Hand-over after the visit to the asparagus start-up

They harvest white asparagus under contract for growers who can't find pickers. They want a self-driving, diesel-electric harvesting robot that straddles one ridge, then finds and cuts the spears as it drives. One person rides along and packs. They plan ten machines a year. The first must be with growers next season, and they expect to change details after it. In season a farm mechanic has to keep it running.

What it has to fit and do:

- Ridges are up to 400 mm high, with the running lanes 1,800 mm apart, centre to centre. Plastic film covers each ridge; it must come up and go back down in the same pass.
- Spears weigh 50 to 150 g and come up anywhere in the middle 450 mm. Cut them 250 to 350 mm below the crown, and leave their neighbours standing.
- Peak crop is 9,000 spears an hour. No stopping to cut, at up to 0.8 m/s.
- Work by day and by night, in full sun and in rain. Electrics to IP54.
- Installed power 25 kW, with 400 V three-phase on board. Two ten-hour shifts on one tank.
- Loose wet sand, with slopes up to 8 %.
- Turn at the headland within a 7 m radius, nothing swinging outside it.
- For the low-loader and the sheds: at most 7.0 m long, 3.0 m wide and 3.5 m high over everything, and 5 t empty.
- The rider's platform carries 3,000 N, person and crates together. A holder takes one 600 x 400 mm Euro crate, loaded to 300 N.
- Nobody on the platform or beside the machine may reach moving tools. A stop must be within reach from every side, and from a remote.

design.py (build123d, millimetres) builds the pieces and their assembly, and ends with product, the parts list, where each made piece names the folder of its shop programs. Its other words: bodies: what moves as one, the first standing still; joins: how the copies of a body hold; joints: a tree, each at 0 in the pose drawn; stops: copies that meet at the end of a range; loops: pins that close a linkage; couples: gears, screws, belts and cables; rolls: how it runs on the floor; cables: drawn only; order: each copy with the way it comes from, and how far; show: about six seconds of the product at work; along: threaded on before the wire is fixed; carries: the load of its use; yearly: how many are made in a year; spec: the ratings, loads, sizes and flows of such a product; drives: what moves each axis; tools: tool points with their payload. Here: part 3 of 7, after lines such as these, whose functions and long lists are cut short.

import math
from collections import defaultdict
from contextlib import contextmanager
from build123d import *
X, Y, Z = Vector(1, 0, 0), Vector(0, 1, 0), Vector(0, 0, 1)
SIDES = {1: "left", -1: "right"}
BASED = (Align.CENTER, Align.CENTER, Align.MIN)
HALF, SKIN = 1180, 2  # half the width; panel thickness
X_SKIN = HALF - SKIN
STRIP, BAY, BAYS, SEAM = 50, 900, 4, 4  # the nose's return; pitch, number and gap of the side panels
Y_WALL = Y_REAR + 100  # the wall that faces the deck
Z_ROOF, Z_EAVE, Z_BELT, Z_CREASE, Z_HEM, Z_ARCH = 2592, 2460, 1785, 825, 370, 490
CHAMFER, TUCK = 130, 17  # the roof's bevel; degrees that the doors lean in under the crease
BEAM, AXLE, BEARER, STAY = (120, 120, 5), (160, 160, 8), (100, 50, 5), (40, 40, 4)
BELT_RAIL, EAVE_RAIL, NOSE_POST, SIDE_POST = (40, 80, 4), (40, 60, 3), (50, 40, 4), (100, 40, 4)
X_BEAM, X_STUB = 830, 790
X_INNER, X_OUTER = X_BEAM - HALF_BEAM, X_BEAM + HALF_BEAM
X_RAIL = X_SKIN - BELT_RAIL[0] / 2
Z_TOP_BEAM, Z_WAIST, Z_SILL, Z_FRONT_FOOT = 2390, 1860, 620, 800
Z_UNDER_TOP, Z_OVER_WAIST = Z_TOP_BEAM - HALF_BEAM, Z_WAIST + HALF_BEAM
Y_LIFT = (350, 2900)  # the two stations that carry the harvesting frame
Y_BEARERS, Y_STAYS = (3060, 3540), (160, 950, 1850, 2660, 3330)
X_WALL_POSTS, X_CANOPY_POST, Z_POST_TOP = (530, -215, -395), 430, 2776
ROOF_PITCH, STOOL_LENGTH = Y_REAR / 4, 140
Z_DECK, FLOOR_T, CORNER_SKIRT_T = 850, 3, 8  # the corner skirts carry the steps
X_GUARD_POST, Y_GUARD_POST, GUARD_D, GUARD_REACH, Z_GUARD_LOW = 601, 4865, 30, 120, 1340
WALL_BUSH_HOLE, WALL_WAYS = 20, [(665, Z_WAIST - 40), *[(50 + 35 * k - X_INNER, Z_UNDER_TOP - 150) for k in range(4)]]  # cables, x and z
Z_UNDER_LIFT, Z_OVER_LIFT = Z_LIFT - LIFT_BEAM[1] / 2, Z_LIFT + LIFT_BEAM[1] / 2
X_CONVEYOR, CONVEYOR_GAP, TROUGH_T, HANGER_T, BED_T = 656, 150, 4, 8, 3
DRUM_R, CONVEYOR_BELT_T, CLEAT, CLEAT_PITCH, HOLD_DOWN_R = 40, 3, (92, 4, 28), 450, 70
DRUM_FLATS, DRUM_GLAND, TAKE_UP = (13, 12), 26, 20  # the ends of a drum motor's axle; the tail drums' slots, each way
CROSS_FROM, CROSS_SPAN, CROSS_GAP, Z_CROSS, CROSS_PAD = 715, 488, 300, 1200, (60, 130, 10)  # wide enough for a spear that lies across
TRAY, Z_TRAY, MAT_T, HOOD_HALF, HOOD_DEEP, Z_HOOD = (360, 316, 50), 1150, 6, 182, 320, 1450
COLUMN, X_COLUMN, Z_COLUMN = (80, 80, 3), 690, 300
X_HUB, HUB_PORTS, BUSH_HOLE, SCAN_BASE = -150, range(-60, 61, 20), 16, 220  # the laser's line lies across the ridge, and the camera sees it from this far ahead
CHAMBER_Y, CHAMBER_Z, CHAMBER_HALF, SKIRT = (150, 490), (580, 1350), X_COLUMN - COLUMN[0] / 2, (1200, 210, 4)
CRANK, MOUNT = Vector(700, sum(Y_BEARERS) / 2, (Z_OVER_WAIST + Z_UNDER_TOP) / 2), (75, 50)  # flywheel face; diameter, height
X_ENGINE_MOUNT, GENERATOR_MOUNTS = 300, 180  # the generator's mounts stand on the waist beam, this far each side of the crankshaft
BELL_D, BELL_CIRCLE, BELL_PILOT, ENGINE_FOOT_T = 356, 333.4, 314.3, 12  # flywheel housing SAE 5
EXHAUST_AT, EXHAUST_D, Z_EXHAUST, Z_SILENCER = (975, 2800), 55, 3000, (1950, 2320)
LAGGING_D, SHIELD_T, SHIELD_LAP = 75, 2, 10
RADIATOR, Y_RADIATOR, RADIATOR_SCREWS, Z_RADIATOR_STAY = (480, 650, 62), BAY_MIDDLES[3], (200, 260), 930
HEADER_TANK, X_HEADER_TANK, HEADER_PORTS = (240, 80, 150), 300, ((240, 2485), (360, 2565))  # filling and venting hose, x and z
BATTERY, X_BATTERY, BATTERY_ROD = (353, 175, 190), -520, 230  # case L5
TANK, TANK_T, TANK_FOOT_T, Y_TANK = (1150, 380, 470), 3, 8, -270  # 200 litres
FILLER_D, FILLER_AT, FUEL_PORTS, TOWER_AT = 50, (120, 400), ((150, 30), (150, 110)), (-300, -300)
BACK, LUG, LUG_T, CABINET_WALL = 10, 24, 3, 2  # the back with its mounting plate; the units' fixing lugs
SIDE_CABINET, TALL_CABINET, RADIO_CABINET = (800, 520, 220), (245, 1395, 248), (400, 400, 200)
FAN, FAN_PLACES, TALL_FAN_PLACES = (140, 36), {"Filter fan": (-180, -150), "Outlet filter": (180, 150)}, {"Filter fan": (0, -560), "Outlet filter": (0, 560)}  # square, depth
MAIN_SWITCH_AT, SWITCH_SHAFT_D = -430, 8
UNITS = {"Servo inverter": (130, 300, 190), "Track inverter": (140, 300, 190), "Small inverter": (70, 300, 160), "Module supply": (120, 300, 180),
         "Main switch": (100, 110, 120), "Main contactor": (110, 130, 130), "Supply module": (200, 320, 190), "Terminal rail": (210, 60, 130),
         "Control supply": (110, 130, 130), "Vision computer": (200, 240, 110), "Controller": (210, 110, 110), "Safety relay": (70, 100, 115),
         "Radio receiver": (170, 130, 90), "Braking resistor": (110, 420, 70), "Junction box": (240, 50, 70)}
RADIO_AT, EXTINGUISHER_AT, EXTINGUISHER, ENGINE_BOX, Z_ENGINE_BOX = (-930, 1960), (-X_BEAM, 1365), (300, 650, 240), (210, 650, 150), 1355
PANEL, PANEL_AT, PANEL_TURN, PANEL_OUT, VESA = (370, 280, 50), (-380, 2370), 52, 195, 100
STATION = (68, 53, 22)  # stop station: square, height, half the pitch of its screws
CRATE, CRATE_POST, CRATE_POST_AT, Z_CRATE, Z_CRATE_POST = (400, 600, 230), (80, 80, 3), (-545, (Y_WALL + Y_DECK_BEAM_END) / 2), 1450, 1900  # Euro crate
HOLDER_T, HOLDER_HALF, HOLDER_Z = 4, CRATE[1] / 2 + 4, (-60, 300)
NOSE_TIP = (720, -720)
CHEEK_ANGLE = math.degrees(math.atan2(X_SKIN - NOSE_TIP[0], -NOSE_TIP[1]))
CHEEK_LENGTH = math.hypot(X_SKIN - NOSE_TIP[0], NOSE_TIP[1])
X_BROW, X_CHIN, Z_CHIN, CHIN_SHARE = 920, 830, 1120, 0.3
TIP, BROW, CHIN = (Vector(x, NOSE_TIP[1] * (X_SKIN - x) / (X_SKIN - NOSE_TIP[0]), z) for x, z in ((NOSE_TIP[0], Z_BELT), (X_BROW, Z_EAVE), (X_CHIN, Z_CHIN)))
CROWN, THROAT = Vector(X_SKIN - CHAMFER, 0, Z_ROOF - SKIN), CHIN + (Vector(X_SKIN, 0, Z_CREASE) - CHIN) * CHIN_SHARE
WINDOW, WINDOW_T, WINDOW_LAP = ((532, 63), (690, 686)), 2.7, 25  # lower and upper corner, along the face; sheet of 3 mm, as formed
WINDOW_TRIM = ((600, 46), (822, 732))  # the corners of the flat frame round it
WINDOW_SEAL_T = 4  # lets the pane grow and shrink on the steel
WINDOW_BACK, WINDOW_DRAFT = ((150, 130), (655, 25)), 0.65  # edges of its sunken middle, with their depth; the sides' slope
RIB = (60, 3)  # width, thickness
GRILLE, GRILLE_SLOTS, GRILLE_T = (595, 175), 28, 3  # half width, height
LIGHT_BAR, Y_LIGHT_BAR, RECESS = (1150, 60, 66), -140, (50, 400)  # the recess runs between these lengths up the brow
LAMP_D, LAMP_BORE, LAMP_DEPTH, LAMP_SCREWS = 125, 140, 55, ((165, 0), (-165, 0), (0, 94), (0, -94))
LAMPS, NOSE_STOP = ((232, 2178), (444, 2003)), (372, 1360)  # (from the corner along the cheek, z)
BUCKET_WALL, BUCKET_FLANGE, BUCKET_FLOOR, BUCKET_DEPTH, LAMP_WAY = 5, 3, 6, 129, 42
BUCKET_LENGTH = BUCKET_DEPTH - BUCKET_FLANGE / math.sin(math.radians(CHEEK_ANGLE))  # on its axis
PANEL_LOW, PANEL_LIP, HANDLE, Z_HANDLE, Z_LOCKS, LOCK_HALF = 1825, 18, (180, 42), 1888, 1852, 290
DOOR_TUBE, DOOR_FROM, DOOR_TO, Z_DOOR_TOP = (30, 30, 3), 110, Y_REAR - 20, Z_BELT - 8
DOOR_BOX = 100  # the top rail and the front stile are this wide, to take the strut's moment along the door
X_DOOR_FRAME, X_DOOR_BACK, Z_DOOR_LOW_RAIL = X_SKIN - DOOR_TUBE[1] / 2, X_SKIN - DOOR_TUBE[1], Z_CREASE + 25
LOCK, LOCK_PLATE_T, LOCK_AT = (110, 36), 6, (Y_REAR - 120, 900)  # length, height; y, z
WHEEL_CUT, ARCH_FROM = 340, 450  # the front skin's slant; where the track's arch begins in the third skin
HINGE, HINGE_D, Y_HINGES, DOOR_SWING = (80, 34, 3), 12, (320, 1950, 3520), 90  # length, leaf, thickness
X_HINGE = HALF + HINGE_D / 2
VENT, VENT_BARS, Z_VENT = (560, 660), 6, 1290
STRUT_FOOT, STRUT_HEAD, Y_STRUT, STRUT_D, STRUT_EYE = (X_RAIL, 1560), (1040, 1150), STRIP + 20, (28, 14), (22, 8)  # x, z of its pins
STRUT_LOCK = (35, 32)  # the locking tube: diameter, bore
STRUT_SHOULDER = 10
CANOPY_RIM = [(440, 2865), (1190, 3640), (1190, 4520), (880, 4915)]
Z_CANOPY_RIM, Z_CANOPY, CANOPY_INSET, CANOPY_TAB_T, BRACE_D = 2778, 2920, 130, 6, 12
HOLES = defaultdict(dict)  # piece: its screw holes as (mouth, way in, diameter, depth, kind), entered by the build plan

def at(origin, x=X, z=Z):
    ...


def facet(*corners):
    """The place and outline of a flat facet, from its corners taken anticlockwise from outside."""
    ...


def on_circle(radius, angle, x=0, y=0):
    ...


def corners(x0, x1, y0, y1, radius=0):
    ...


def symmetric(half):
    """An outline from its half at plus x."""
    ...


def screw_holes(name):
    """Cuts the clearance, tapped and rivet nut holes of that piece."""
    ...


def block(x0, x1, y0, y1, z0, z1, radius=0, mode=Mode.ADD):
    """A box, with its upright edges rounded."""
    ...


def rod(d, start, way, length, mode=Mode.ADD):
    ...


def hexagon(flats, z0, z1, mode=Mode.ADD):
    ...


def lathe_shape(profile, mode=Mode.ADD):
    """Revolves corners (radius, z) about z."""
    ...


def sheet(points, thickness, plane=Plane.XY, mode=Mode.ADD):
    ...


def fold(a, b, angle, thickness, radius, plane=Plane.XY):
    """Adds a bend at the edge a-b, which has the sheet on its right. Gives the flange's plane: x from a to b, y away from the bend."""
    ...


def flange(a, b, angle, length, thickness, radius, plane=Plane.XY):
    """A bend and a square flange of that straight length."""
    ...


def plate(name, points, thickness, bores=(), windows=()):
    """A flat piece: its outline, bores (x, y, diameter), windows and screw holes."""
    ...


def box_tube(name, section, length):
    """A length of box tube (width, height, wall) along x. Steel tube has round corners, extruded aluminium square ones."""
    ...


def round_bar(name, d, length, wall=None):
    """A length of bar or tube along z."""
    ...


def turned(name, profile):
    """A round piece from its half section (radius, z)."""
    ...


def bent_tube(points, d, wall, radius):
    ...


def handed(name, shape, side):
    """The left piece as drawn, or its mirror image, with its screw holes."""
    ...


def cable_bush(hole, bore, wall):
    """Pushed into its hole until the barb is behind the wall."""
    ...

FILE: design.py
def make_cross_belt():
    with BuildPart() as belt:
        with BuildSketch():
            with Locations((CROSS_SPAN / 2, 0)):
                SlotCenterToCenter(CROSS_SPAN, 2 * (DRUM_R + CONVEYOR_BELT_T))
                SlotCenterToCenter(CROSS_SPAN, 2 * DRUM_R, mode=Mode.SUBTRACT)
        extrude(amount=CROSS_GAP / 2 - 3, both=True)
    return belt.part


def drum_axle(name, core, gap):
    half = [(0, gap / 2), (9, gap / 2), (9, gap / 2 - 15), (core, gap / 2 - 15)]
    return turned(name, [*half, *[(r, -z) for r, z in half[::-1]]])


def drum_shell(core, gap):
    half = [(core + 0.3, gap / 2 - 14.9), (9.05, gap / 2 - 14.9), (9.05, gap / 2 - 2), (DRUM_R, gap / 2 - 2)]
    return turned("", [*half, *[(r, -z) for r, z in half[::-1]]])


def drum_stator(name, gap):
    """Its lead comes in through the hollow axle and a gland, at plus z; a screw holds the other end."""
    neck, tip = gap / 2 + TROUGH_T + 1, gap / 2 + DRUM_GLAND
    with BuildPart() as stator:
        add(drum_axle("", 34, gap))
        Box(*DRUM_FLATS, gap + 2 * TROUGH_T - 0.4)
        lathe_shape([(0, gap / 2), (5.5, gap / 2), (5.5, neck), (10, neck), (10, tip - 4), (7, tip), (0, tip)])
        screw_holes(name)
    return stator.part


def make_drum_motor_stator():
    return drum_stator("Drum motor stator", CONVEYOR_GAP)


def make_drum_motor_shell():
    return drum_shell(34, CONVEYOR_GAP)


def make_idler_drum_axle():
    return drum_axle("Idler drum axle", 12, CONVEYOR_GAP)


def make_idler_drum_shell():
    return drum_shell(36, CONVEYOR_GAP)


def make_cross_motor_stator():
    return drum_stator("Cross motor stator", CROSS_GAP)


def make_cross_motor_shell():
    return drum_shell(34, CROSS_GAP)


def make_cross_idler_axle():
    return drum_axle("Cross idler axle", 12, CROSS_GAP)


def make_cross_idler_shell():
    return drum_shell(36, CROSS_GAP)


HOLD_DOWN_SECTION = [(5.1, 0), (HOLD_DOWN_R - 1, 0), (HOLD_DOWN_R, 1), (HOLD_DOWN_R, 18.8), (HOLD_DOWN_R - 1, 19.8), (5.1, 19.8)]


def make_hold_down_wheel():
    return turned("Hold down wheel", HOLD_DOWN_SECTION)


def make_hold_down_screw():
    return shoulder_screw(20.2)


def tray(name, length, width, high, thickness, windows=()):
    """A floor with four walls, which stand back from its corners."""
    x, y, gap = length / 2 - 2 * thickness, width / 2 - 2 * thickness, thickness
    with BuildPart() as piece:
        sheet(corners(-x, x, -y, y), thickness)
        for a, b in (((-x + gap, y), (x - gap, y)), ((x - gap, -y), (-x + gap, -y)), ((x, y - gap), (x, -y + gap)), ((-x, -y + gap), (-x, y - gap))):
            flange(a, b, 90, high - 2 * thickness, thickness, thickness)
        for window in windows:
            sheet(window, thickness, mode=Mode.SUBTRACT)
        screw_holes(name)
    return piece.part


TRAY_DRAINS = [corners(x - 3, x + 3, -40, 40, 2.5) for x in (-100, 0, 100)]


def make_spear_tray():
    return tray("Spear tray", *TRAY, SKIN, TRAY_DRAINS)


def make_tray_mat():
    x, y = (size / 2 - 3 * SKIN for size in TRAY[:2])
    return plate("Tray mat", corners(-x, x, -y, y, 5), MAT_T, windows=TRAY_DRAINS)


# ---------------------------------------------------------------- Scanning chamber
CHAMBER_HIGH, CHAMBER_DEEP = CHAMBER_Z[1] - CHAMBER_Z[0], CHAMBER_Y[1] - CHAMBER_Y[0]


def make_chamber_column_left():
    return box_tube("Chamber column left", COLUMN, Z_OVER_LIFT - Z_COLUMN)


def make_chamber_column_right():
    return box_tube("Chamber column right", COLUMN, Z_OVER_LIFT - Z_COLUMN)


def make_chamber_shell():
    x = CHAMBER_HALF - 2 * SKIN
    with BuildPart() as shell:
        sheet(corners(-x, x, 0, CHAMBER_HIGH), SKIN)
        flange((x, CHAMBER_HIGH), (x, 0), -90, CHAMBER_DEEP - 3 * SKIN, SKIN, SKIN)
        flange((-x, 0), (-x, CHAMBER_HIGH), -90, CHAMBER_DEEP - 3 * SKIN, SKIN, SKIN)
        screw_holes("Chamber shell")
    return shell.part


def make_chamber_back():
    return plate("Chamber back", corners(-CHAMBER_HALF, CHAMBER_HALF, 0, CHAMBER_HIGH), SKIN)


def make_chamber_roof():
    return plate("Chamber roof", corners(-CHAMBER_HALF, CHAMBER_HALF, -CHAMBER_DEEP / 2, CHAMBER_DEEP / 2, 4), 3, [(0, -SCAN_BASE / 2, 46), (0, SCAN_BASE / 2, 26), (-300, 90, BUSH_HOLE), (300, 90, BUSH_HOLE)])


def make_cable_bush():
    return cable_bush(BUSH_HOLE, 8.5, 3)


def make_chamber_skirt():
    return plate("Chamber skirt", corners(-SKIRT[0] / 2, SKIRT[0] / 2, 30 - SKIRT[1], 30, 2), SKIRT[2])


def make_skirt_strip():
    return plate("Skirt strip", corners(-SKIRT[0] / 2, SKIRT[0] / 2, 0, 30, 2), 4)


def sensor(name, size, lens):
    """A housing that stands on z = 0 and looks through its base."""
    with BuildPart() as unit:
        block(-size[0] / 2, size[0] / 2, -size[1] / 2, size[1] / 2, 0, size[2], 4)
        rod(lens[0], (0, 0, 0), -Z, lens[1])
        screw_holes(name)
    return unit.part


def make_camera():
    return sensor("Camera", (80, 60, 70), (42, 50))


def make_line_laser():
    return sensor("Line laser", (56, 32, 80), (22, 20))


def make_sensor_hub():
    with BuildPart() as hub:
        block(-16, 16, -72, 72, 0, 22, 4)
        with Locations(*[(0, y, 22) for y in HUB_PORTS]):
            Cylinder(6, 9, align=BASED)
        screw_holes("Sensor hub")
    return hub.part


def make_ridge_sensor():
    with BuildPart() as unit:
        block(-20, 20, -40, 40, 0, 6, 4)
        Cylinder(15, 45, align=BASED)
        screw_holes("Ridge sensor")
    return unit.part


# ---------------------------------------------------------------- Generating set: x along the crankshaft, from the flywheel face
def make_engine_mount():
    r, high = MOUNT[0] / 2, MOUNT[1]
    return turned("Engine mount", [(0, -20), (6, -20), (6, 0), (r, 0), (r, 4), (r - 4, high / 2), (r, high - 4), (r, high), (0, high)])


def make_diesel_engine():
    x, foot, half = X_ENGINE_MOUNT - CRANK.X, Z_OVER_WAIST + MOUNT[1] - CRANK.Z, CRANK.Y - Y_BEARERS[0] + 35
    with BuildPart() as engine:
        block(-430, -70, -110, 110, -100, 230, 15)  # crankcase
        block(-410, -110, -95, 95, -170, -100, 25)  # sump
        block(-425, -75, -95, 95, 230, 320, 10)  # head
        block(-410, -90, -65, 65, 320, 385, 30)  # rocker cover
        rod(BELL_D, (-70, 0, 0), X, 70)
        rod(BELL_PILOT + 0.1, (-10, 0, 0), X, 10, Mode.SUBTRACT)
        for d, (y, z), start, length in ((140, (0, 0), -470, 40), (110, (0, 190), -470, 40), (125, (-160, 130), -470, 170),  # pulleys, alternator
                                         (95, (150, 30), -280, 210), (150, (165, 320), -400, 290), (70, (-120, 270), -400, 330)):  # starter, air filter, manifold
            rod(d, (start, y, z), X, length)
        rod(80, (-200, -100, 40), -Y, 100)  # oil filter
        block(x - 30, x + 30, -half, half, foot, foot + ENGINE_FOOT_T, 15)
        sheet(symmetric([(half - 70, foot + 1), (100, -20)]), 12, Plane.YZ.offset(x - 6))
        screw_holes("Diesel engine")
    return engine.part


def make_generator():
    """Along z, from its flange. With its foot on the waist beam, the set's weight lies midway between the mounts."""
    z, foot, half = X_BEAM - CRANK.X, Z_OVER_WAIST + MOUNT[1] - CRANK.Z, GENERATOR_MOUNTS + 35
    with BuildPart() as generator:
        lathe_shape([(0, -8), (BELL_PILOT / 2, -8), (BELL_PILOT / 2, 0), (BELL_D / 2, 0), (BELL_D / 2, 15), (140, 15), (140, 340), (120, 380), (0, 380)])
        with Locations((0, 0, 80)):
            with PolarLocations(142, 24):
                Box(16, 8, 240, align=BASED)
        block(-220, -130, -45, 45, 200, 340, 8)
        block(-half, half, foot, foot + ENGINE_FOOT_T, z - 30, z + 30)
        sheet(symmetric([(half - 60, foot + 1), (125, -50)]), 12, Plane.XY.offset(z - 6))
        screw_holes("Generator")
    return generator.part


def make_silencer():
    """Its strap lies on z = 0; y is up from the middle of the can."""
    half, out = (Z_SILENCER[1] - Z_SILENCER[0]) / 2, EXHAUST_AT[0] - X_OUTER
    with BuildPart() as silencer:
        block(-30, 30, -280, 280, 0, 5, 8)
        block(-12, 12, -120, 120, 0, 20)
        rod(150, (0, -half, out), Y, 2 * half)
        rod(EXHAUST_D - 4.4, (0, half, out), Y, 40)
        rod(EXHAUST_D - 9, (0, 0, out), Y, half + 40, Mode.SUBTRACT)
        screw_holes("Silencer")
    return silencer.part


def make_exhaust_stack():
    return round_bar("Exhaust stack", EXHAUST_D, Z_EXHAUST - Z_SILENCER[1], 2)


def make_stack_lagging():
    return round_bar("", LAGGING_D, Z_ROOF - Z_SILENCER[1], (LAGGING_D - EXHAUST_D) / 2)


SHIELD_Z = (Z_WAIST - 20, Z_EAVE - 40)  # the middles of the two outriggers that carry it


def make_heat_shield():
    """Between the exhaust and the drive cabinet."""
    return plate("Heat shield", corners(X_OUTER + 5, X_SKIN - BELT_RAIL[0] - 8, SHIELD_Z[0] - SHIELD_LAP, SHIELD_Z[1] + SHIELD_LAP, 5), SHIELD_T)


def make_header_tank():
    """It stands over the cylinder head, and is filled from the deck."""
    half, deep, high = HEADER_TANK[0] / 2, HEADER_TANK[1] / 2, HEADER_TANK[2]
    with BuildPart() as tank:
        block(-half, half, -deep, deep, 0, high, 15)
        block(-half - 30, half + 30, -18, 18, 0, 5, 8)
        rod(52, (0, 0, high), Z, 24)  # pressure cap
        screw_holes("Header tank")
    return tank.part


def make_rain_cap():
    """Its flap is hinged, and drawn fast where the exhaust gas holds it"""
    r = EXHAUST_D / 2
    with BuildPart() as cap:
        lathe_shape([(r + 0.1, -30), (r + 8, -30), (r + 8, 3), (r - 2, 3), (r - 2, 0), (r + 0.1, 0)])
        sheet([(r + 2, -20), (r + 55, -40, 10), (r + 65, -15, 10), (r + 12, 45), (r + 2, 45)], 6, Plane.YZ.offset(-3))
        rod(72, (0, r + 1, 62), Y, 4)
        screw_holes("Rain cap")
    return cap.part


def make_radiator():
    """z = 0 is the face toward the door's vent."""
    half, high, deep = RADIATOR[0] / 2, RADIATOR[1] / 2, RADIATOR[2]
    with BuildPart() as radiator:
        block(-half, half, -high, high, -deep, 0, 10)
        with GridLocations(16, 1, 22, 1):
            Box(8, 2 * high - 120, 12, mode=Mode.SUBTRACT)
        lathe_shape([(0, -deep), (200, -deep), (200, -deep - 35), (194, -deep - 35), (194, -deep - 5), (55, -deep - 5), (55, -deep - 65), (0, -deep - 65)])
        screw_holes("Radiator")
    return radiator.part


def make_battery_tray():
    return tray("Battery tray", BATTERY[0] + 13, BATTERY[1] + 13, 40, 3)


def make_battery():
    with BuildPart() as battery:
        block(-BATTERY[0] / 2, BATTERY[0] / 2, -BATTERY[1] / 2, BATTERY[1] / 2, 0, BATTERY[2] - 18, 6)
        block(-BATTERY[0] / 2, BATTERY[0] / 2, -BATTERY[1] / 2, 35, 0, BATTERY[2], 6)
        for v in SIDES:
            rod(18, (v * 150, 62, 0), Z, BATTERY[2])
    return battery.part


def make_battery_rod():
    with BuildPart() as piece:
        rod(8, (0, 0, 0), -Z, BATTERY_ROD)
    return piece.part


def make_battery_bar():
    return plate("Battery bar", corners(-BATTERY[0] / 2 - 36, BATTERY[0] / 2 + 36, -15, 15, 6), 5)


# ---------------------------------------------------------------- Fuel tank: the origin is under its middle
TANK_HALF = TANK[1] / 2


def make_tank_shell():
    """Two of these angles make the tube."""
    x, y = TANK[0] / 2, TANK_HALF - 2 * TANK_T
    with BuildPart() as shell:
        sheet(corners(-x, x, -TANK_HALF, y), TANK_T)
        flange((-x, y), (x, y), 90, TANK[2] - 2 * TANK_T, TANK_T, TANK_T)
    return shell.part


def tank_end(name, bores=()):
    return plate(name, [(-TANK_HALF, 0), (TANK_HALF, 0, 2 * TANK_T), (TANK_HALF, TANK[2] + TANK_T), (-TANK_HALF, TANK[2] + TANK_T, 2 * TANK_T)], TANK_T, bores)


def make_tank_end():
    return tank_end("Tank end")


def make_tank_port_end():
    return tank_end("Tank port end", [(*FILLER_AT, FILLER_D - 4), *[(*port, 8) for port in FUEL_PORTS]])


def make_tank_baffle():
    half, high = TANK_HALF - TANK_T, TANK[2] - TANK_T
    return plate("Tank baffle", symmetric([(half - 50, 0), (half, 50), (half, high - 70), (half - 50, high - 20)]), TANK_T, [(0, high / 2, 120)])


def make_tank_foot():
    return plate("Tank foot", corners(-60, 60, -TANK_HALF - 35, TANK_HALF + 35, 8), TANK_FOOT_T)


def make_tower_pad():
    return plate("Tower pad", corners(-50, 50, -50, 50, 10), 10)


FILLER_RISE, FILLER_PATH = 25, [(0, 0, 0), (400, 0, 0), (400, 190, 0)]


def make_filler_pipe():
    return bent_tube(FILLER_PATH, FILLER_D, 2, 2 * FILLER_D)


def make_filler_cap():
    """The neck is welded on and the cap screws off; they are drawn as one"""
    r = FILLER_D / 2
    return turned("", [(r - 2, 0), (r + 3, 0), (r + 3, 18), (r + 12, 18), (r + 12, 34, 5), (0, 38), (0, 30), (r - 2, 30)])


def make_fuel_union():
    return turned("", [(4, 0), (10, 0), (10, 14), (5.5, 14), (5.5, 40), (4, 40)])


def make_signal_tower():
    tiers = [point for z in range(190, 390, 50) for point in ((35, z), (35, z + 44), (32, z + 44), (32, z + 50))]
    return turned("Signal tower", [(0, 0), (45, 0), (45, 5), (12, 5), (12, 140), (35, 150), *tiers, (0, 400)])


# ---------------------------------------------------------------- Cabinets and units: the back lies on z = 0, and y is up
def door_screws(size):
    return [(u * (size[0] / 2 - 14), v * (size[1] / 2 - 14)) for u in SIDES for v in SIDES]


def enclosure(name, size):
    """The cables come in through a frame at the top and at the bottom, whose split grommets seal and grip them; it is drawn open"""
    half, high, deep = size[0] / 2, size[1] / 2, size[2]
    with BuildPart() as box:
        block(-half, half, -high, high, 0, deep, 4)
        block(CABINET_WALL - half, half - CABINET_WALL, CABINET_WALL - high, high - CABINET_WALL, BACK, deep, 2, Mode.SUBTRACT)
        block(20 - half, half - 20, -high, high, BACK + 15, BACK + 125, mode=Mode.SUBTRACT)
        for x, y in door_screws(size):
            block(x - 13, x + 13, y - 13, y + 13, deep - 22, deep, 3)
        screw_holes(name)
    return box.part


def cabinet_door(name, size, windows=(), bores=()):
    return plate(name, corners(-size[0] / 2, size[0] / 2, -size[1] / 2, size[1] / 2, 4), CABINET_WALL, bores, windows)


def fan_windows(places):
    return [corners(u - 48, u + 48, v - 48, v + 48, 20) for u, v in places.values()]


def make_side_cabinet():
    return enclosure("Side cabinet", SIDE_CABINET)


def make_side_cabinet_door():
    return cabinet_door("Side cabinet door", SIDE_CABINET, fan_windows(FAN_PLACES))


def filter_hood(name):
    """Louvres over a filter mat."""
    half, deep = FAN[0] / 2, FAN[1]
    with BuildPart() as hood:
        block(-half, half, -half, half, 0, deep, 6)
        block(-48, 48, -48, 48, 0, deep - 4, 20, Mode.SUBTRACT)
        with Locations((0, 0, deep)):
            with GridLocations(1, 14, 1, 6):
                Box(80, 7, 10, mode=Mode.SUBTRACT)
        screw_holes(name)
    return hood.part


def make_filter_fan():
    with BuildPart() as fan:
        add(filter_hood("Filter fan"))
        Cylinder(20, 20, align=BASED)
        Box(100, 6, 4, align=BASED)
    return fan.part


def make_outlet_filter():
    return filter_hood("Outlet filter")


def make_power_cabinet():
    return enclosure("Power cabinet", TALL_CABINET)


def make_power_cabinet_door():
    return cabinet_door("Power cabinet door", TALL_CABINET, fan_windows(TALL_FAN_PLACES), [(0, MAIN_SWITCH_AT, SWITCH_SHAFT_D + 4)])


def make_control_cabinet():
    return enclosure("Control cabinet", TALL_CABINET)


def make_control_cabinet_door():
    return cabinet_door("Control cabinet door", TALL_CABINET, fan_windows(TALL_FAN_PLACES))


def make_radio_cabinet():
    return enclosure("Radio cabinet", RADIO_CABINET)


def make_radio_cabinet_door():
    return cabinet_door("Radio cabinet door", RADIO_CABINET, [corners(-125, 125, -140, 140, 45)])


def make_radio_cabinet_pane():
    return plate("", corners(-135, 135, -150, 150, 50), 3)


def boxed_unit(name):
    """A housing with cooling slots, and a lug above and below."""
    half, high, deep = UNITS[name][0] / 2, UNITS[name][1] / 2, UNITS[name][2]
    with BuildPart() as unit:
        block(-half, half, -high, high, 0, deep, 4)
        block(-20, 20, -high - LUG, high + LUG, 0, LUG_T, 5)
        with Locations((0, 0, deep)):
            with GridLocations(1, high / 3, 1, 5):
                Box(2 * half - 24, 4, 6, mode=Mode.SUBTRACT)
        screw_holes(name)
    return unit.part


def make_servo_inverter():
    return boxed_unit("Servo inverter")


def make_track_inverter():
    return boxed_unit("Track inverter")


def make_small_inverter():
    return boxed_unit("Small inverter")


def make_module_supply():
    return boxed_unit("Module supply")


def make_main_switch():
    with BuildPart() as switch:
        add(boxed_unit("Main switch"))
        rod(SWITCH_SHAFT_D + 0.2, (0, 0, UNITS["Main switch"][2]), -Z, 20, Mode.SUBTRACT)
    return switch.part


def make_main_switch_handle():
    """Takes a padlock, and its shaft reaches the switch when the cover is on. It is drawn fast"""
    with BuildPart() as handle:
        block(-33, 33, -33, 33, 0, 12, 5)
        Cylinder(27, 22, align=BASED)
        block(-7, 7, -27, 36, 12, 42, 6)
        rod(SWITCH_SHAFT_D, (0, 0, 0), -Z, TALL_CABINET[2] + CABINET_WALL - BACK - UNITS["Main switch"][2] + 15)
        screw_holes("Main switch handle")
    return handle.part


def make_main_contactor():
    return boxed_unit("Main contactor")


def make_supply_module():
    return boxed_unit("Supply module")


def make_terminal_rail():
    return boxed_unit("Terminal rail")


def make_control_supply():
    return boxed_unit("Control supply")


def make_vision_computer():
    return boxed_unit("Vision computer")


def make_controller():
    return boxed_unit("Controller")


def make_safety_relay():
    return boxed_unit("Safety relay")


def make_radio_receiver():
    return boxed_unit("Radio receiver")


def make_braking_resistor():
    return boxed_unit("Braking resistor")


def make_junction_box():
    return boxed_unit("Junction box")


# ---------------------------------------------------------------- Deck equipment
def make_engine_control_box():
    with BuildPart() as box:
        block(-ENGINE_BOX[0] / 2, ENGINE_BOX[0] / 2, -ENGINE_BOX[1] / 2, ENGINE_BOX[1] / 2, 0, ENGINE_BOX[2], 12)
        block(-60, 60, 170, 250, ENGINE_BOX[2] - 3, ENGINE_BOX[2], 6, Mode.SUBTRACT)  # display
        rod(30, (0, 110, 0), Z, ENGINE_BOX[2] + 15)  # key switch
        screw_holes("Engine control box")
    return box.part


def make_extinguisher_box():
    half, high, deep = EXTINGUISHER[0] / 2, EXTINGUISHER[1] / 2, EXTINGUISHER[2]
    with BuildPart() as box:
        block(-half, half, -high, high, 0, deep, 30)
        chamfer(box.faces().sort_by(Axis.Z)[-1].edges(), 22)
        sheet([(0, -130), (65, 0), (0, 110), (-65, 0)], 6, Plane.XY.offset(deep - 6), Mode.SUBTRACT)  # sight glass
        block(-40, 40, -high - 30, high + 30, 0, 5, 8)
        for v in SIDES:
            block(half - 2, half + 8, v * 200 - 35, v * 200 + 35, deep - 110, deep - 50)  # latches
        screw_holes("Extinguisher box")
    return box.part


def make_panel_bracket():
    with BuildPart() as bracket:
        sheet(corners(-90, 0, -65, 65), 4)
        flange((0, 65), (0, -65), PANEL_TURN, PANEL_OUT + 65, 4, 6)
        screw_holes("Panel bracket")
    return bracket.part


def make_touch_panel():
    half, high, deep = PANEL[0] / 2, PANEL[1] / 2, PANEL[2]
    with BuildPart() as panel:
        block(-half, half, -high, high, 0, deep, 10)
        block(28 - half, half - 28, 24 - high, high - 24, deep - 2, deep, 2, Mode.SUBTRACT)
        screw_holes("Touch panel")
    return panel.part


def make_stop_station():
    half = STATION[0] / 2
    with BuildPart() as station:
        block(-half, half, -half, half, 0, STATION[1], 7)
        Cylinder(15, STATION[1] + 11, align=BASED)
        screw_holes("Stop station")
    return station.part


def make_stop_station_mushroom():
    return turned("", [(0, 11), (9, 11), (9, 20), (20, 20), (20, 35, 6), (0, 39)])


def make_crate_post():
    return box_tube("Crate post", CRATE_POST, Z_CRATE_POST - Z_DECK - 8)


def make_crate_post_foot():
    return plate("Crate post foot", corners(-85, 85, -62, 62, 8), 8)


def make_crate_post_disc():
    return plate("Crate post disc", symmetric([(130, -110, 10), (130, 130, 129)]), HOLDER_T)


def make_holder_back():
    return plate("Holder back", corners(-HOLDER_HALF, HOLDER_HALF, *HOLDER_Z), HOLDER_T)


def make_holder_cheek():
    reach = CRATE[0] + 25
    return plate("Holder cheek", [(0, HOLDER_Z[0]), (reach, HOLDER_Z[0], 5), (reach, 30), (reach - 90, 30, 5), (30, HOLDER_Z[1], 5), (0, HOLDER_Z[1])], HOLDER_T,
                 windows=[[(60, 30, 10), (270, 30, 10), (60, 215, 10)]])


def make_holder_shelf():
    reach = CRATE[0] + 8
    with BuildPart() as shelf:
        sheet(corners(0, reach, -HOLDER_HALF, HOLDER_HALF), 3)
        flange((reach, HOLDER_HALF), (reach, -HOLDER_HALF), 90, 22, 3, 3)
    return shelf.part


def make_crate():
    half, long, high = CRATE[0] / 2, CRATE[1] / 2, CRATE[2]
    with BuildPart() as crate:
        block(-half, half, -long, long, 0, high, 12)
        block(8 - half, half - 8, 8 - long, long - 8, 5, high, 6, Mode.SUBTRACT)
        for plane, count in ((Plane.XZ, 5), (Plane.YZ, 8)):
            with BuildSketch(plane):
                with Locations((0, high / 2)):
                    with GridLocations(68, 62, count, 3):
                        Rectangle(52, 16)
            extrude(amount=long, both=True, mode=Mode.SUBTRACT)
    return crate.part


# ---------------------------------------------------------------- Nose
def band(low, high):
    """A facet from side to side between two corners; its origin lies in the middle of the first edge."""
    up = Vector(0, high.Y - low.Y, high.Z - low.Z)
    return at((0, low.Y, low.Z), X, X.cross(up)), symmetric([(low.X, 0), (high.X, up.length)])


def inset(before, corner, after, by):
    """Where a corner goes when both its edges move inward."""
    a, b = (Vector(corner) - Vector(before)).normalized(), (Vector(after) - Vector(corner)).normalized()
    return Vector(corner) + Z.cross(a + b) * (by / (1 + a.dot(b)))


FACE, APRON, BROW_BAND, CHIN_BAND = band(TIP, BROW), band(CHIN, TIP), band(BROW, CROWN), band(THROAT, CHIN)
TEMPLE = facet(BROW, (X_SKIN, 0, Z_EAVE), CROWN)
CHEEK = at((X_SKIN, 0, Z_BELT), (X_SKIN - NOSE_TIP[0], -NOSE_TIP[1], 0), (-NOSE_TIP[1], NOSE_TIP[0] - X_SKIN, 0))
BROW_SLOPE = math.atan2(CROWN.Z - BROW.Z, -BROW.Y)
RECESS_FLOOR, RECESS_TOP = (Vector(0, BROW.Y + v * math.cos(BROW_SLOPE), BROW.Z + v * math.sin(BROW_SLOPE)) for v in RECESS)
RIM = [Vector(x, y, Z_CANOPY_RIM) for x, y in symmetric(CANOPY_RIM)]
LID = [inset(RIM[k - 1], RIM[k], RIM[k + 1], CANOPY_INSET) + Z * (Z_CANOPY - Z_CANOPY_RIM) for k in range(4)]
CANOPY_FACETS = {name: facet(RIM[k], RIM[k + 1], LID[k + 1], LID[k]) for k, name in enumerate(("Canopy front corner", "Canopy side", "Canopy rear corner"))}
CANOPY_FRONT, CANOPY_REAR = band(RIM[0], LID[0]), band(RIM[3], LID[3])

BRACE_FROM, BRACE_TO = Vector(X_GUARD_POST - STAY[0] / 2 - CANOPY_TAB_T, CANOPY_RIM[3][1] - 190, 0), Vector(190 - CANOPY_RIM[2][0], Y_WALL + CANOPY_TAB_T, 0)
BRACE_ANGLE = math.degrees(math.atan2(BRACE_FROM.Y - BRACE_TO.Y, BRACE_FROM.X - BRACE_TO.X))


def make_nose_face():
    return plate("Nose face", FACE[1], SKIN, windows=[symmetric([(x, v, 25) for x, v in WINDOW])])


def window_tub():
    """The hollow of the window's sunken part, as a solid behind the face."""
    (x0, v0), (x1, v1) = WINDOW
    back = [(x0 + (x1 - x0) * (v - v0) / (v1 - v0) - WINDOW_DRAFT * deep, v, -deep) for v, deep in WINDOW_BACK]
    with BuildPart() as tub:
        ConvexPolyhedron(symmetric([(x0, v0, 0), (x1, v1, 0), *back]), align=Align.NONE)
        fillet([e for e in tub.edges() if e.bounding_box().max.Z > -1 > e.bounding_box().min.Z], 25)
        fillet(tub.faces().sort_by(SortBy.AREA)[-2].edges(), 10)
    return tub.part


def make_window():
    """Smoked and vacuum formed; its flange is bonded behind the face."""
    (_, v0), (x1, v1) = WINDOW
    with BuildPart() as window:
        add(window_tub())
        offset(amount=WINDOW_T)
        split(bisect_by=Plane.XY, keep=Keep.BOTTOM)
        block(-x1 - WINDOW_LAP, x1 + WINDOW_LAP, v0 - WINDOW_LAP, v1 + WINDOW_LAP, -WINDOW_T, 0)
        add(window_tub(), mode=Mode.SUBTRACT)
    return window.part


def make_window_seal():
    (x0, v0), (x1, v1) = WINDOW
    rim = symmetric([(x0 + WINDOW_LAP, v0 - WINDOW_LAP, 40), (x1 + WINDOW_LAP, v1 + WINDOW_LAP, 20)])
    return plate("Window seal", rim, WINDOW_SEAL_T, windows=[symmetric([(x, v, 25) for x, v in WINDOW])])


def make_window_trim():
    return plate("Window trim", symmetric([(x, v, 8) for x, v in WINDOW_TRIM]), SKIN, windows=[symmetric([(x, v, 25) for x, v in WINDOW])])


def make_nose_apron():
    return plate("Nose apron", APRON[1], SKIN, windows=[corners(25 - GRILLE[0], GRILLE[0] - 25, 25, GRILLE[1] - 22, 10)])


def make_grille():
    half, high = GRILLE
    step = 2 * (half - 50) / (GRILLE_SLOTS - 1)
    slots = [corners(x - 8, x + 8, 28, high - 25, 5) for x in (50 - half + step * k for k in range(GRILLE_SLOTS))]
    return plate("Grille", symmetric([(half + 10, 2, 3), (half - 8, high, 15)]), GRILLE_T, windows=slots)


def make_nose_rib():
    """Stiffens the belt line from inside"""
    y = TIP.Y + RIB[1] * (CHIN.Y - TIP.Y) / (Z_BELT - Z_CHIN)
    rim = [Vector(X_SKIN + (X_SKIN - TIP.X) * v / -TIP.Y, v) for v in (-20, y)]
    return plate("Nose rib", symmetric([(rim[1].X - 30, y + RIB[0], 40), (rim[0].X - RIB[0], rim[0].Y), *[(p.X, p.Y) for p in rim]]), RIB[1])


def make_chin():
    return plate("Chin", CHIN_BAND[1], SKIN)


def make_brow():
    return plate("Brow", BROW_BAND[1], SKIN, windows=[corners(-LIGHT_BAR[0] / 2, LIGHT_BAR[0] / 2, *RECESS, 1)])


def make_temple():
    return plate("Temple", TEMPLE[1], SKIN)


def make_recess_floor():
    half, deep, high = LIGHT_BAR[0] / 2, RECESS_TOP.Y - RECESS_FLOOR.Y, RECESS_TOP.Z - RECESS_FLOOR.Z
    with BuildPart() as floor:
        sheet(corners(-half, half, 0, deep - SKIN), SKIN)
        flange((-half, deep - SKIN), (half, deep - SKIN), 90, high - SKIN, SKIN, SKIN)
        rod(BUSH_HOLE, (0, Y_LIGHT_BAR + 70 - RECESS_FLOOR.Y, 0), Z, SKIN, Mode.SUBTRACT)  # cable way
    return floor.part


def make_recess_end():
    deep, high = RECESS_TOP.Y - RECESS_FLOOR.Y + SKIN, RECESS_TOP.Z - RECESS_FLOOR.Z
    return plate("Recess end", [(0, -8), (deep, -8), (deep, high + SKIN * math.tan(BROW_SLOPE)), (0, 0)], SKIN)


def make_light_bar():
    """Two rows of lenses behind the face at minus y."""
    half, deep, high = (v / 2 for v in LIGHT_BAR)
    with BuildPart() as bar:
        sheet(corners(-deep, deep, -high, high, 8), 2 * half, Plane.YZ.offset(-half))
        with BuildSketch(Plane.XZ.offset(deep)):
            with GridLocations(28, 26, 40, 2):
                RegularPolygon(12, 6)
        extrude(amount=-5, mode=Mode.SUBTRACT)
        screw_holes("Light bar")
    return bar.part


def cheek(points, low, high):
    """A cheek with the return that lies on the nose post. It is parted at the belt line, as the brake takes 1250"""
    with BuildPart() as piece:
        sheet([(-1, high), *points, (-1, low)], SKIN)
        flange((-1, high), (-1, low), -CHEEK_ANGLE, STRIP - 2, SKIN, 1 / math.tan(math.radians(CHEEK_ANGLE / 2)))
    return piece.part


def upper_cheek():
    high = Z_EAVE - Z_BELT
    with BuildPart() as piece:
        add(cheek([(-math.hypot(X_SKIN - BROW.X, BROW.Y), high), (-CHEEK_LENGTH, 0)], 0, high))
        with BuildSketch():
            with Locations(*[(-along, z - Z_BELT) for along, z in LAMPS]):
                Ellipse(LAMP_BORE / 2 / math.sin(math.radians(CHEEK_ANGLE)) - 2, LAMP_BORE / 2)
        extrude(amount=SKIN, mode=Mode.SUBTRACT)
    return piece.part


def lower_cheek():
    with BuildPart() as piece:
        add(cheek([(-CHEEK_LENGTH, 0), (-math.hypot(X_SKIN - CHIN.X, CHIN.Y), Z_CHIN - Z_BELT)], Z_CREASE - Z_BELT, 0))
        rod(22.5, (-NOSE_STOP[0], NOSE_STOP[1] - Z_BELT, 0), Z, SKIN, Mode.SUBTRACT)  # the standard hole of a stop button
    return piece.part


def make_upper_cheek_left():
    return handed("Upper cheek left", upper_cheek(), 1)


def make_upper_cheek_right():
    return handed("Upper cheek right", upper_cheek(), -1)


def make_lower_cheek_left():
    return handed("Lower cheek left", lower_cheek(), 1)


def make_lower_cheek_right():
    return handed("Lower cheek right", lower_cheek(), -1)


LAMP_AXIS = Vector(-math.cos(math.radians(CHEEK_ANGLE)), 0, math.sin(math.radians(CHEEK_ANGLE)))  # straight ahead, in the cheek's frame
LAMP_UP = Y.cross(LAMP_AXIS)


def make_lamp_bucket():
    """A mitred tube that lies behind the cheek and points its lamp straight ahead."""
    with BuildPart() as bucket:
        Cylinder(LAMP_BORE / 2 + BUCKET_WALL, 2 * BUCKET_DEPTH, align=BASED)
        Cylinder(LAMP_BORE / 2, 2 * BUCKET_DEPTH, align=BASED, mode=Mode.SUBTRACT)
        split(bisect_by=Plane((0, 0, BUCKET_LENGTH), z_dir=(LAMP_UP.Z, 0, LAMP_AXIS.Z)), keep=Keep.BOTTOM)
    return bucket.part


def make_bucket_flange():
    with BuildPart() as piece:
        with BuildSketch():
            Ellipse(175, 104)
            with Locations((BUCKET_FLANGE * LAMP_UP.Z / LAMP_AXIS.Z, 0)):
                Ellipse(LAMP_BORE / 2 / LAMP_AXIS.Z, LAMP_BORE / 2, mode=Mode.SUBTRACT)
        extrude(amount=BUCKET_FLANGE)
        screw_holes("Bucket flange")
    return piece.part


def make_bucket_floor():
    with BuildPart() as piece:
        with BuildSketch():
            Circle(LAMP_BORE / 2 + BUCKET_WALL - 2)
            with Locations(*[(0, v * LAMP_WAY) for v in SIDES]):  # cable way and drain
                Circle(5, mode=Mode.SUBTRACT)
        extrude(amount=BUCKET_FLOOR)
        screw_holes("Bucket floor")
    return piece.part


def make_headlamp():
    """Its face, with the diodes' lenses in two rings, is at z = 0, and its stem reaches back to the bucket's floor."""
    r = LAMP_D / 2
    with BuildPart() as lamp:
        lathe_shape([(0, -BUCKET_DEPTH), (20, -BUCKET_DEPTH), (20, -LAMP_DEPTH - 15), (r - 12, -LAMP_DEPTH), (r, -20), (r, 0), (r - 8, 0), (r - 8, -2), (0.6 * r, 6), (0, 10)])
        with BuildSketch(Plane.XY.offset(-1)):
            Circle(9)
            for radius, count in ((21, 6), (41, 12)):
                with PolarLocations(radius, count):
                    Circle(9)
        extrude(amount=12, mode=Mode.SUBTRACT)
        screw_holes("Headlamp")
    return lamp.part


def make_nose_stop_button():
    """Barrel of the mushroom button, with its guard collar."""
    return turned("", [(0, -40), (11, -40), (11, 0), (34, 0), (34, 58), (30, 58), (30, 14), (0, 14)])


def make_nose_stop_mushroom():
    return turned("", [(0, 14), (11, 14), (11, 40), (20, 40), (20, 52, 6), (0, 56)])


def make_stop_button_nut():
    with BuildPart() as nut:
        hexagon(30, 0, 6)
        Cylinder(11, 6, align=BASED, mode=Mode.SUBTRACT)
    return nut.part


def oval_lamp(name, wide, high, lenses):
    with BuildPart() as lamp:
        with BuildSketch():
            Ellipse(wide / 2, high / 2)
        extrude(amount=45)
        with BuildSketch(Plane.XY.offset(45)):
            with GridLocations(24, 24, *lenses):
                Circle(10)
        extrude(amount=-4, mode=Mode.SUBTRACT)
        screw_holes(name)
    return lamp.part


def make_work_lamp():
    return oval_lamp("Work lamp", 135, 90, (4, 2))


def make_marker_lamp():
    return oval_lamp("Marker lamp", 95, 58, (3, 1))


# ---------------------------------------------------------------- Roof, panels and doors
def roof_sheet():
    """The roof is in four lengths, as the brake takes 1250"""
    angle, long = math.degrees(math.atan2(CROWN.Z - Z_EAVE, CHAMFER)), ROOF_PITCH - 2
    setback = SKIN * math.tan(math.radians(angle / 2))
    x, slope = CROWN.X - setback, math.hypot(CHAMFER, CROWN.Z - Z_EAVE) - setback
    with BuildPart() as roof:
        sheet(corners(-x, x, 0, long), SKIN)
        flange((x, long), (x, 0), -angle, slope, SKIN, SKIN)
        flange((-x, 0), (-x, long), -angle, slope, SKIN, SKIN)
    return roof.part


def make_roof_sheet():
    return handed("Roof sheet", roof_sheet(), 1)


def make_engine_roof():
    """The canopy's posts and the exhaust pass through it."""
    y0 = 3 * ROOF_PITCH + 2
    with BuildPart() as roof:
        add(roof_sheet())
        for s in SIDES:
            x, y = s * X_CANOPY_POST, Y_LIFT[1] + 20 - y0
            block(x - 53, x + 53, y - 33, y + 33, 0, SKIN, 6, Mode.SUBTRACT)
        rod(EXHAUST_D + 25, (EXHAUST_AT[0], EXHAUST_AT[1] - y0, 0), Z, SKIN, Mode.SUBTRACT)
        screw_holes("Engine roof")
    return roof.part


def make_gable():
    return plate("Gable", symmetric([(HALF - SIDE_POST[1] - 2, -8), (HALF - SIDE_POST[1] - 2, SIDE_POST[1]), (CROWN.X, CROWN.Z - Z_EAVE)]), SKIN,
                 [(x, z - Z_EAVE, WALL_BUSH_HOLE) for x, z in HEADER_PORTS])


def make_upper_panel():
    """Its side lips stand in between the rails."""
    half, high = (BAY - SEAM) / 2, Z_EAVE - 3 - PANEL_LOW
    low_lip, high_lip, root = Z_BELT + 95 - PANEL_LOW, high - EAVE_RAIL[1] - 6, half - 2 * SKIN
    with BuildPart() as panel:
        sheet(symmetric([(half, 0, 2), (half, low_lip - 3), (root - 2, low_lip - 3), (root - 2, low_lip), (root, low_lip),
                         (root, high_lip), (root - 2, high_lip), (root - 2, high_lip + 3), (half, high_lip + 3), (half, high, 2)]), SKIN)
        flange((root, high_lip), (root, low_lip), -90, PANEL_LIP, SKIN, SKIN)
        flange((-root, low_lip), (-root, high_lip), -90, PANEL_LIP, SKIN, SKIN)
        screw_holes("Upper panel")
    return panel.part


def make_panel_handle():
    half, out = HANDLE[0] / 2, HANDLE[1]
    with BuildPart() as handle:
        sheet(symmetric([(half - 12, out - 12, 10), (half - 12, 0), (half + 12, 0), (half + 12, out, 16)]), 22, Plane.XZ.offset(-11))
        screw_holes("Panel handle")
    return handle.part


DOOR_WIDTH = BAY - SEAM
DOOR_DROP, ARCH_DROP = ((Z_CREASE - z) / math.cos(math.radians(TUCK)) for z in (Z_HEM, Z_ARCH))


def door_skin(lower_edge):
    """Flat above the crease, tucked in below it. lower_edge runs from the front, as (back from the front edge, down from the crease)."""
    half = DOOR_WIDTH / 2
    with BuildPart() as skin:
        sheet(corners(-half, half, 0, Z_DOOR_TOP - Z_CREASE), SKIN)
        tuck = fold((half, 0), (-half, 0), -TUCK, SKIN, SKIN)
        sheet([(0, 0), (DOOR_WIDTH, 0), *[(DOOR_WIDTH - p[0], *p[1:]) for p in lower_edge]], SKIN, tuck)
    return skin.part


FRONT_EDGE = [(0, 20), (WHEEL_CUT, DOOR_DROP, 5), (DOOR_WIDTH, DOOR_DROP)]
ARCH_EDGE = [(0, DOOR_DROP), (ARCH_FROM, DOOR_DROP, 10), (ARCH_FROM + 90, ARCH_DROP, 110), (DOOR_WIDTH, ARCH_DROP)]
REAR_EDGE = [(0, ARCH_DROP), (DOOR_WIDTH, ARCH_DROP)]


def make_front_skin_left():
    return handed("Front skin left", door_skin(FRONT_EDGE), 1)


def make_front_skin_right():
    return handed("Front skin right", door_skin(FRONT_EDGE), -1)


def make_middle_skin():
    return handed("Middle skin", door_skin([(0, DOOR_DROP), (DOOR_WIDTH, DOOR_DROP)]), 1)


def make_arch_skin_left():
    return handed("Arch skin left", door_skin(ARCH_EDGE), 1)


def make_arch_skin_right():
    return handed("Arch skin right", door_skin(ARCH_EDGE), -1)


def make_rear_skin_left():
    with BuildPart() as skin:
        add(door_skin(REAR_EDGE))
        block(30 - VENT[0] / 2, VENT[0] / 2 - 30, Z_VENT - Z_CREASE + 30 - VENT[1] / 2, Z_VENT - Z_CREASE + VENT[1] / 2 - 30, 0, SKIN, 8, Mode.SUBTRACT)
        screw_holes("Rear skin left")
    return skin.part


def make_rear_skin_right():
    return handed("Rear skin right", door_skin(REAR_EDGE), -1)


def make_vent_frame():
    half, high = VENT[0] / 2, VENT[1] / 2
    step = (VENT[1] - 60) / VENT_BARS
    windows = [corners(35 - half, half - 35, 36 - high + step * k, 24 - high + step * (k + 1), 4) for k in range(VENT_BARS)]
    return plate("Vent frame", corners(-half, half, -high, high, 6), SKIN, windows=windows)


def make_vent_mesh():
    return plate("Vent mesh", corners(2 - VENT[0] / 2, VENT[0] / 2 - 2, 2 - VENT[1] / 2, VENT[1] / 2 - 2), 1)


DOOR_TOP_RAIL, DOOR_STILE = (DOOR_TUBE[0], DOOR_BOX, DOOR_TUBE[2]), (DOOR_BOX, *DOOR_TUBE[1:])
DOOR_RIB_LENGTH = Z_DOOR_TOP - DOOR_BOX - Z_DOOR_LOW_RAIL - DOOR_TUBE[1] / 2


def make_door_top_rail():
    return box_tube("Door top rail", DOOR_TOP_RAIL, DOOR_TO - DOOR_FROM)


def make_door_low_rail():
    return box_tube("Door low rail", DOOR_TUBE, DOOR_TO - DOOR_FROM)


def make_door_rib():
    return box_tube("Door rib", DOOR_TUBE, DOOR_RIB_LENGTH)


def make_door_stile():
    return box_tube("Door stile", DOOR_STILE, DOOR_RIB_LENGTH)


def make_door_lock():
    with BuildPart() as lock:
        block(-LOCK[0] / 2, LOCK[0] / 2, -LOCK[1] / 2, LOCK[1] / 2, 0, DOOR_TUBE[1] - LOCK_PLATE_T, 4)
        screw_holes("Door lock")
    return lock.part


def make_door_lock_plate():
    return plate("Door lock plate", corners(-LOCK[0] / 2, LOCK[0] / 2, -LOCK[1] / 2, LOCK[1] / 2, 4), LOCK_PLATE_T)


def make_strut_lug():
    reach = X_SKIN - 8 - STRUT_HEAD[0]
    return plate("Strut lug", [(-22, -22, 18), (reach, -90, 3), (reach, 90, 3), (-22, 22, 18)], 12)


def make_door_check_arm():
    """Drawn about the hinge. Its tip lands on the door check when the door is level."""
    land = X_HINGE - X_RAIL + NOSE_POST[1] / 2
    return plate("Door check arm", [(-10, -12), (-60, -2, 10), (-140, land + 35, 20), (-210, land + 35, 5), (-210, land), (-150, land, 8), (-60, -60, 20), (-10, -68)], 12)


def hinge_leaf(name, knuckles, lift):
    """The pin lies along x; the leaf points to plus y and lies lift off the plane of the door's skin."""
    half, face = HINGE[0] / 2, lift - HINGE_D / 2
    with BuildPart() as leaf:
        block(-half, half, HINGE_D / 2 + 1, HINGE[1], face, HINGE[2] - HINGE_D / 2, 3)
        for start, length in knuckles:
            rod(HINGE_D, (start, 0, 0), X, length)
            block(start, start + length, 0, HINGE_D, -HINGE_D / 2, HINGE[2] - HINGE_D / 2)
        screw_holes(name)
    return leaf.part


def make_hinge_frame_leaf():
    with BuildPart() as leaf:
        add(hinge_leaf("Hinge frame leaf", [(-HINGE[0] / 2, 20), (HINGE[0] / 2 - 20, 20)], -SKIN))
        rod(6, (-HINGE[0] / 2, 0, 0), X, HINGE[0])
    return leaf.part


def make_hinge_door_leaf():
    with BuildPart() as leaf:
        add(hinge_leaf("Hinge door leaf", [(20.2 - HINGE[0] / 2, HINGE[0] - 40.4)], 0))
        rod(6.1, (-HINGE[0] / 2, 0, 0), X, HINGE[0], Mode.SUBTRACT)
    return leaf.part


def swung(point, angle):
    """Where a point (x, z) of the left door is when that is open by angle."""
    return on_circle(math.dist(point, (X_HINGE, Z_BELT)), math.degrees(math.atan2(point[1] - Z_BELT, point[0] - X_HINGE)) + angle, X_HINGE, Z_BELT)


STRUT_SHUT, STRUT_OPEN = (math.dist(STRUT_FOOT, swung(STRUT_HEAD, angle)) for angle in (0, DOOR_SWING))
STRUT_TUBE = STRUT_SHUT - 60


def strut_eye(z):
    rod(STRUT_EYE[0], (0, -STRUT_EYE[1] / 2, z), Y, STRUT_EYE[1])
    rod(10.1, (0, -STRUT_EYE[1], z), Y, 2 * STRUT_EYE[1], Mode.SUBTRACT)


def make_gas_strut_tube():
    with BuildPart() as tube:
        r, bore = STRUT_D[0] / 2, STRUT_D[1] / 2 + 0.05
        lathe_shape([(0, 8), (4, 8), (4, 20), (r, 24), (r, STRUT_TUBE), (bore, STRUT_TUBE), (bore, STRUT_TUBE - 20), (r - 2, STRUT_TUBE - 20), (r - 2, 30), (0, 30)])
        strut_eye(0)
    return tube.part


def make_gas_strut_rod():
    """With the door up its locking tube tips aside, and stands on the cylinder's end. It is drawn straight"""
    piston, r = STRUT_TUBE - 20 - round(STRUT_OPEN - STRUT_SHUT + 3), STRUT_D[1] / 2
    with BuildPart() as piece:
        lathe_shape([(0, piston - 12), (STRUT_D[0] / 2 - 2.05, piston - 12), (STRUT_D[0] / 2 - 2.05, piston), (r, piston), (r, STRUT_SHUT - 22), (4, STRUT_SHUT - 20), (4, STRUT_SHUT - 8), (0, STRUT_SHUT - 8)])
        top, low, (outer, bore) = STRUT_SHUT - 22, STRUT_TUBE + 2 - (STRUT_OPEN - STRUT_SHUT), STRUT_LOCK
        lathe_shape([(0, top - 3), (bore / 2, top - 3), (bore / 2, low), (outer / 2, low), (outer / 2, top), (0, top)])
        strut_eye(STRUT_SHUT)
    return piece.part


def make_strut_boss():
    return round_bar("Strut boss", 30, DOOR_FROM - 12 - Y_STRUT - STRUT_SHOULDER / 2)


def shoulder_screw(shoulder):
    """ISO 7379, shoulder 10 and thread M8; z = 0 is the face that the shoulder seats on."""
    with BuildPart() as screw:
        lathe_shape([(0, -13), (4, -13), (4, 0), (5, 0), (5, shoulder), (8, shoulder), (8, shoulder + 7), (0, shoulder + 7)])
        hexagon(5, shoulder + 3, shoulder + 7, Mode.SUBTRACT)
    return screw.part


def make_strut_screw():
    return shoulder_screw(STRUT_SHOULDER)


# ---------------------------------------------------------------- Canopy
def make_canopy_top():
    return plate("Canopy top", symmetric([(p.X, p.Y - Y_WALL) for p in LID]), SKIN)


def make_canopy_front():
    return plate("Canopy front", CANOPY_FRONT[1], SKIN)


def make_canopy_front_corner():
    return plate("Canopy front corner", CANOPY_FACETS["Canopy front corner"][1], SKIN)


def make_canopy_side():
    return plate("Canopy side", CANOPY_FACETS["Canopy side"][1], SKIN)


def make_canopy_rear_corner():
    return plate("Canopy rear corner", CANOPY_FACETS["Canopy rear corner"][1], SKIN)


def make_canopy_rear():
    """Notched for the rear light bar."""
    x = X_GUARD_POST + STAY[0] / 2 + 5
    return plate("Canopy rear", symmetric([(x, 125, 4), (x, 0), *CANOPY_REAR[1][:2]]), SKIN)


def canopy_tab(name):
    """Hangs from the top and laps a post; x runs in from the rim."""
    high = Z_CANOPY - Z_CANOPY_RIM
    return plate(name, [(14, -75, 4), (70, -75, 4), (70, 0, 20), (250, 20, 20), (250, high), (CANOPY_INSET + 15, high), (14, 0)], CANOPY_TAB_T)


def make_canopy_tab():
    return canopy_tab("Canopy tab")


def make_canopy_front_tab():
    return canopy_tab("Canopy front tab")


def make_canopy_rear_tab():
    return canopy_tab("Canopy rear tab")


def make_canopy_brace():
    """Mitred to lie flat on a rear tab and on the far side tab."""
    length = (BRACE_FROM - BRACE_TO).length
    with BuildPart() as brace:
        rod(BRACE_D, (-20, 0, 0), X, length + 40)
        split(bisect_by=Plane((0, 0, 0), z_dir=Vector(on_circle(1, 90 - BRACE_ANGLE))))
        split(bisect_by=Plane((length, 0, 0), z_dir=Vector(on_circle(1, 180 - BRACE_ANGLE))))
    return brace.part


# ================================================================ Build plan
PLACES, BODIES = defaultdict(list), defaultdict(list, chassis=[])
JOINS, JOINTS, DRIVES, COUPLES, LOOPS, STOPS, CABLES, TOOLS = ([] for _ in range(8))
ORDER = [[]]  # the steps of the machine, and of each group that is being built aside


def copies(name, piece):
    return [place * piece for place in PLACES[name]]


def numbers(vector):
    return [round(v, 6) for v in vector]


def drill(copy, mouth, way, d, depth, kind="clear"):
    """Enters a hole, given in the machine's frame, for the piece of that copy."""
    name, number = copy.rsplit("-", 1)
    back = PLACES[name][int(number) - 1].inverse()
    start = (back * Pos(mouth)).position
    way = (back * Pos(mouth + way)).position - start
    HOLES[name][tuple(round(v, 2) + 0.0 for v in (*start, *way))] = (start, way, d, depth, kind)
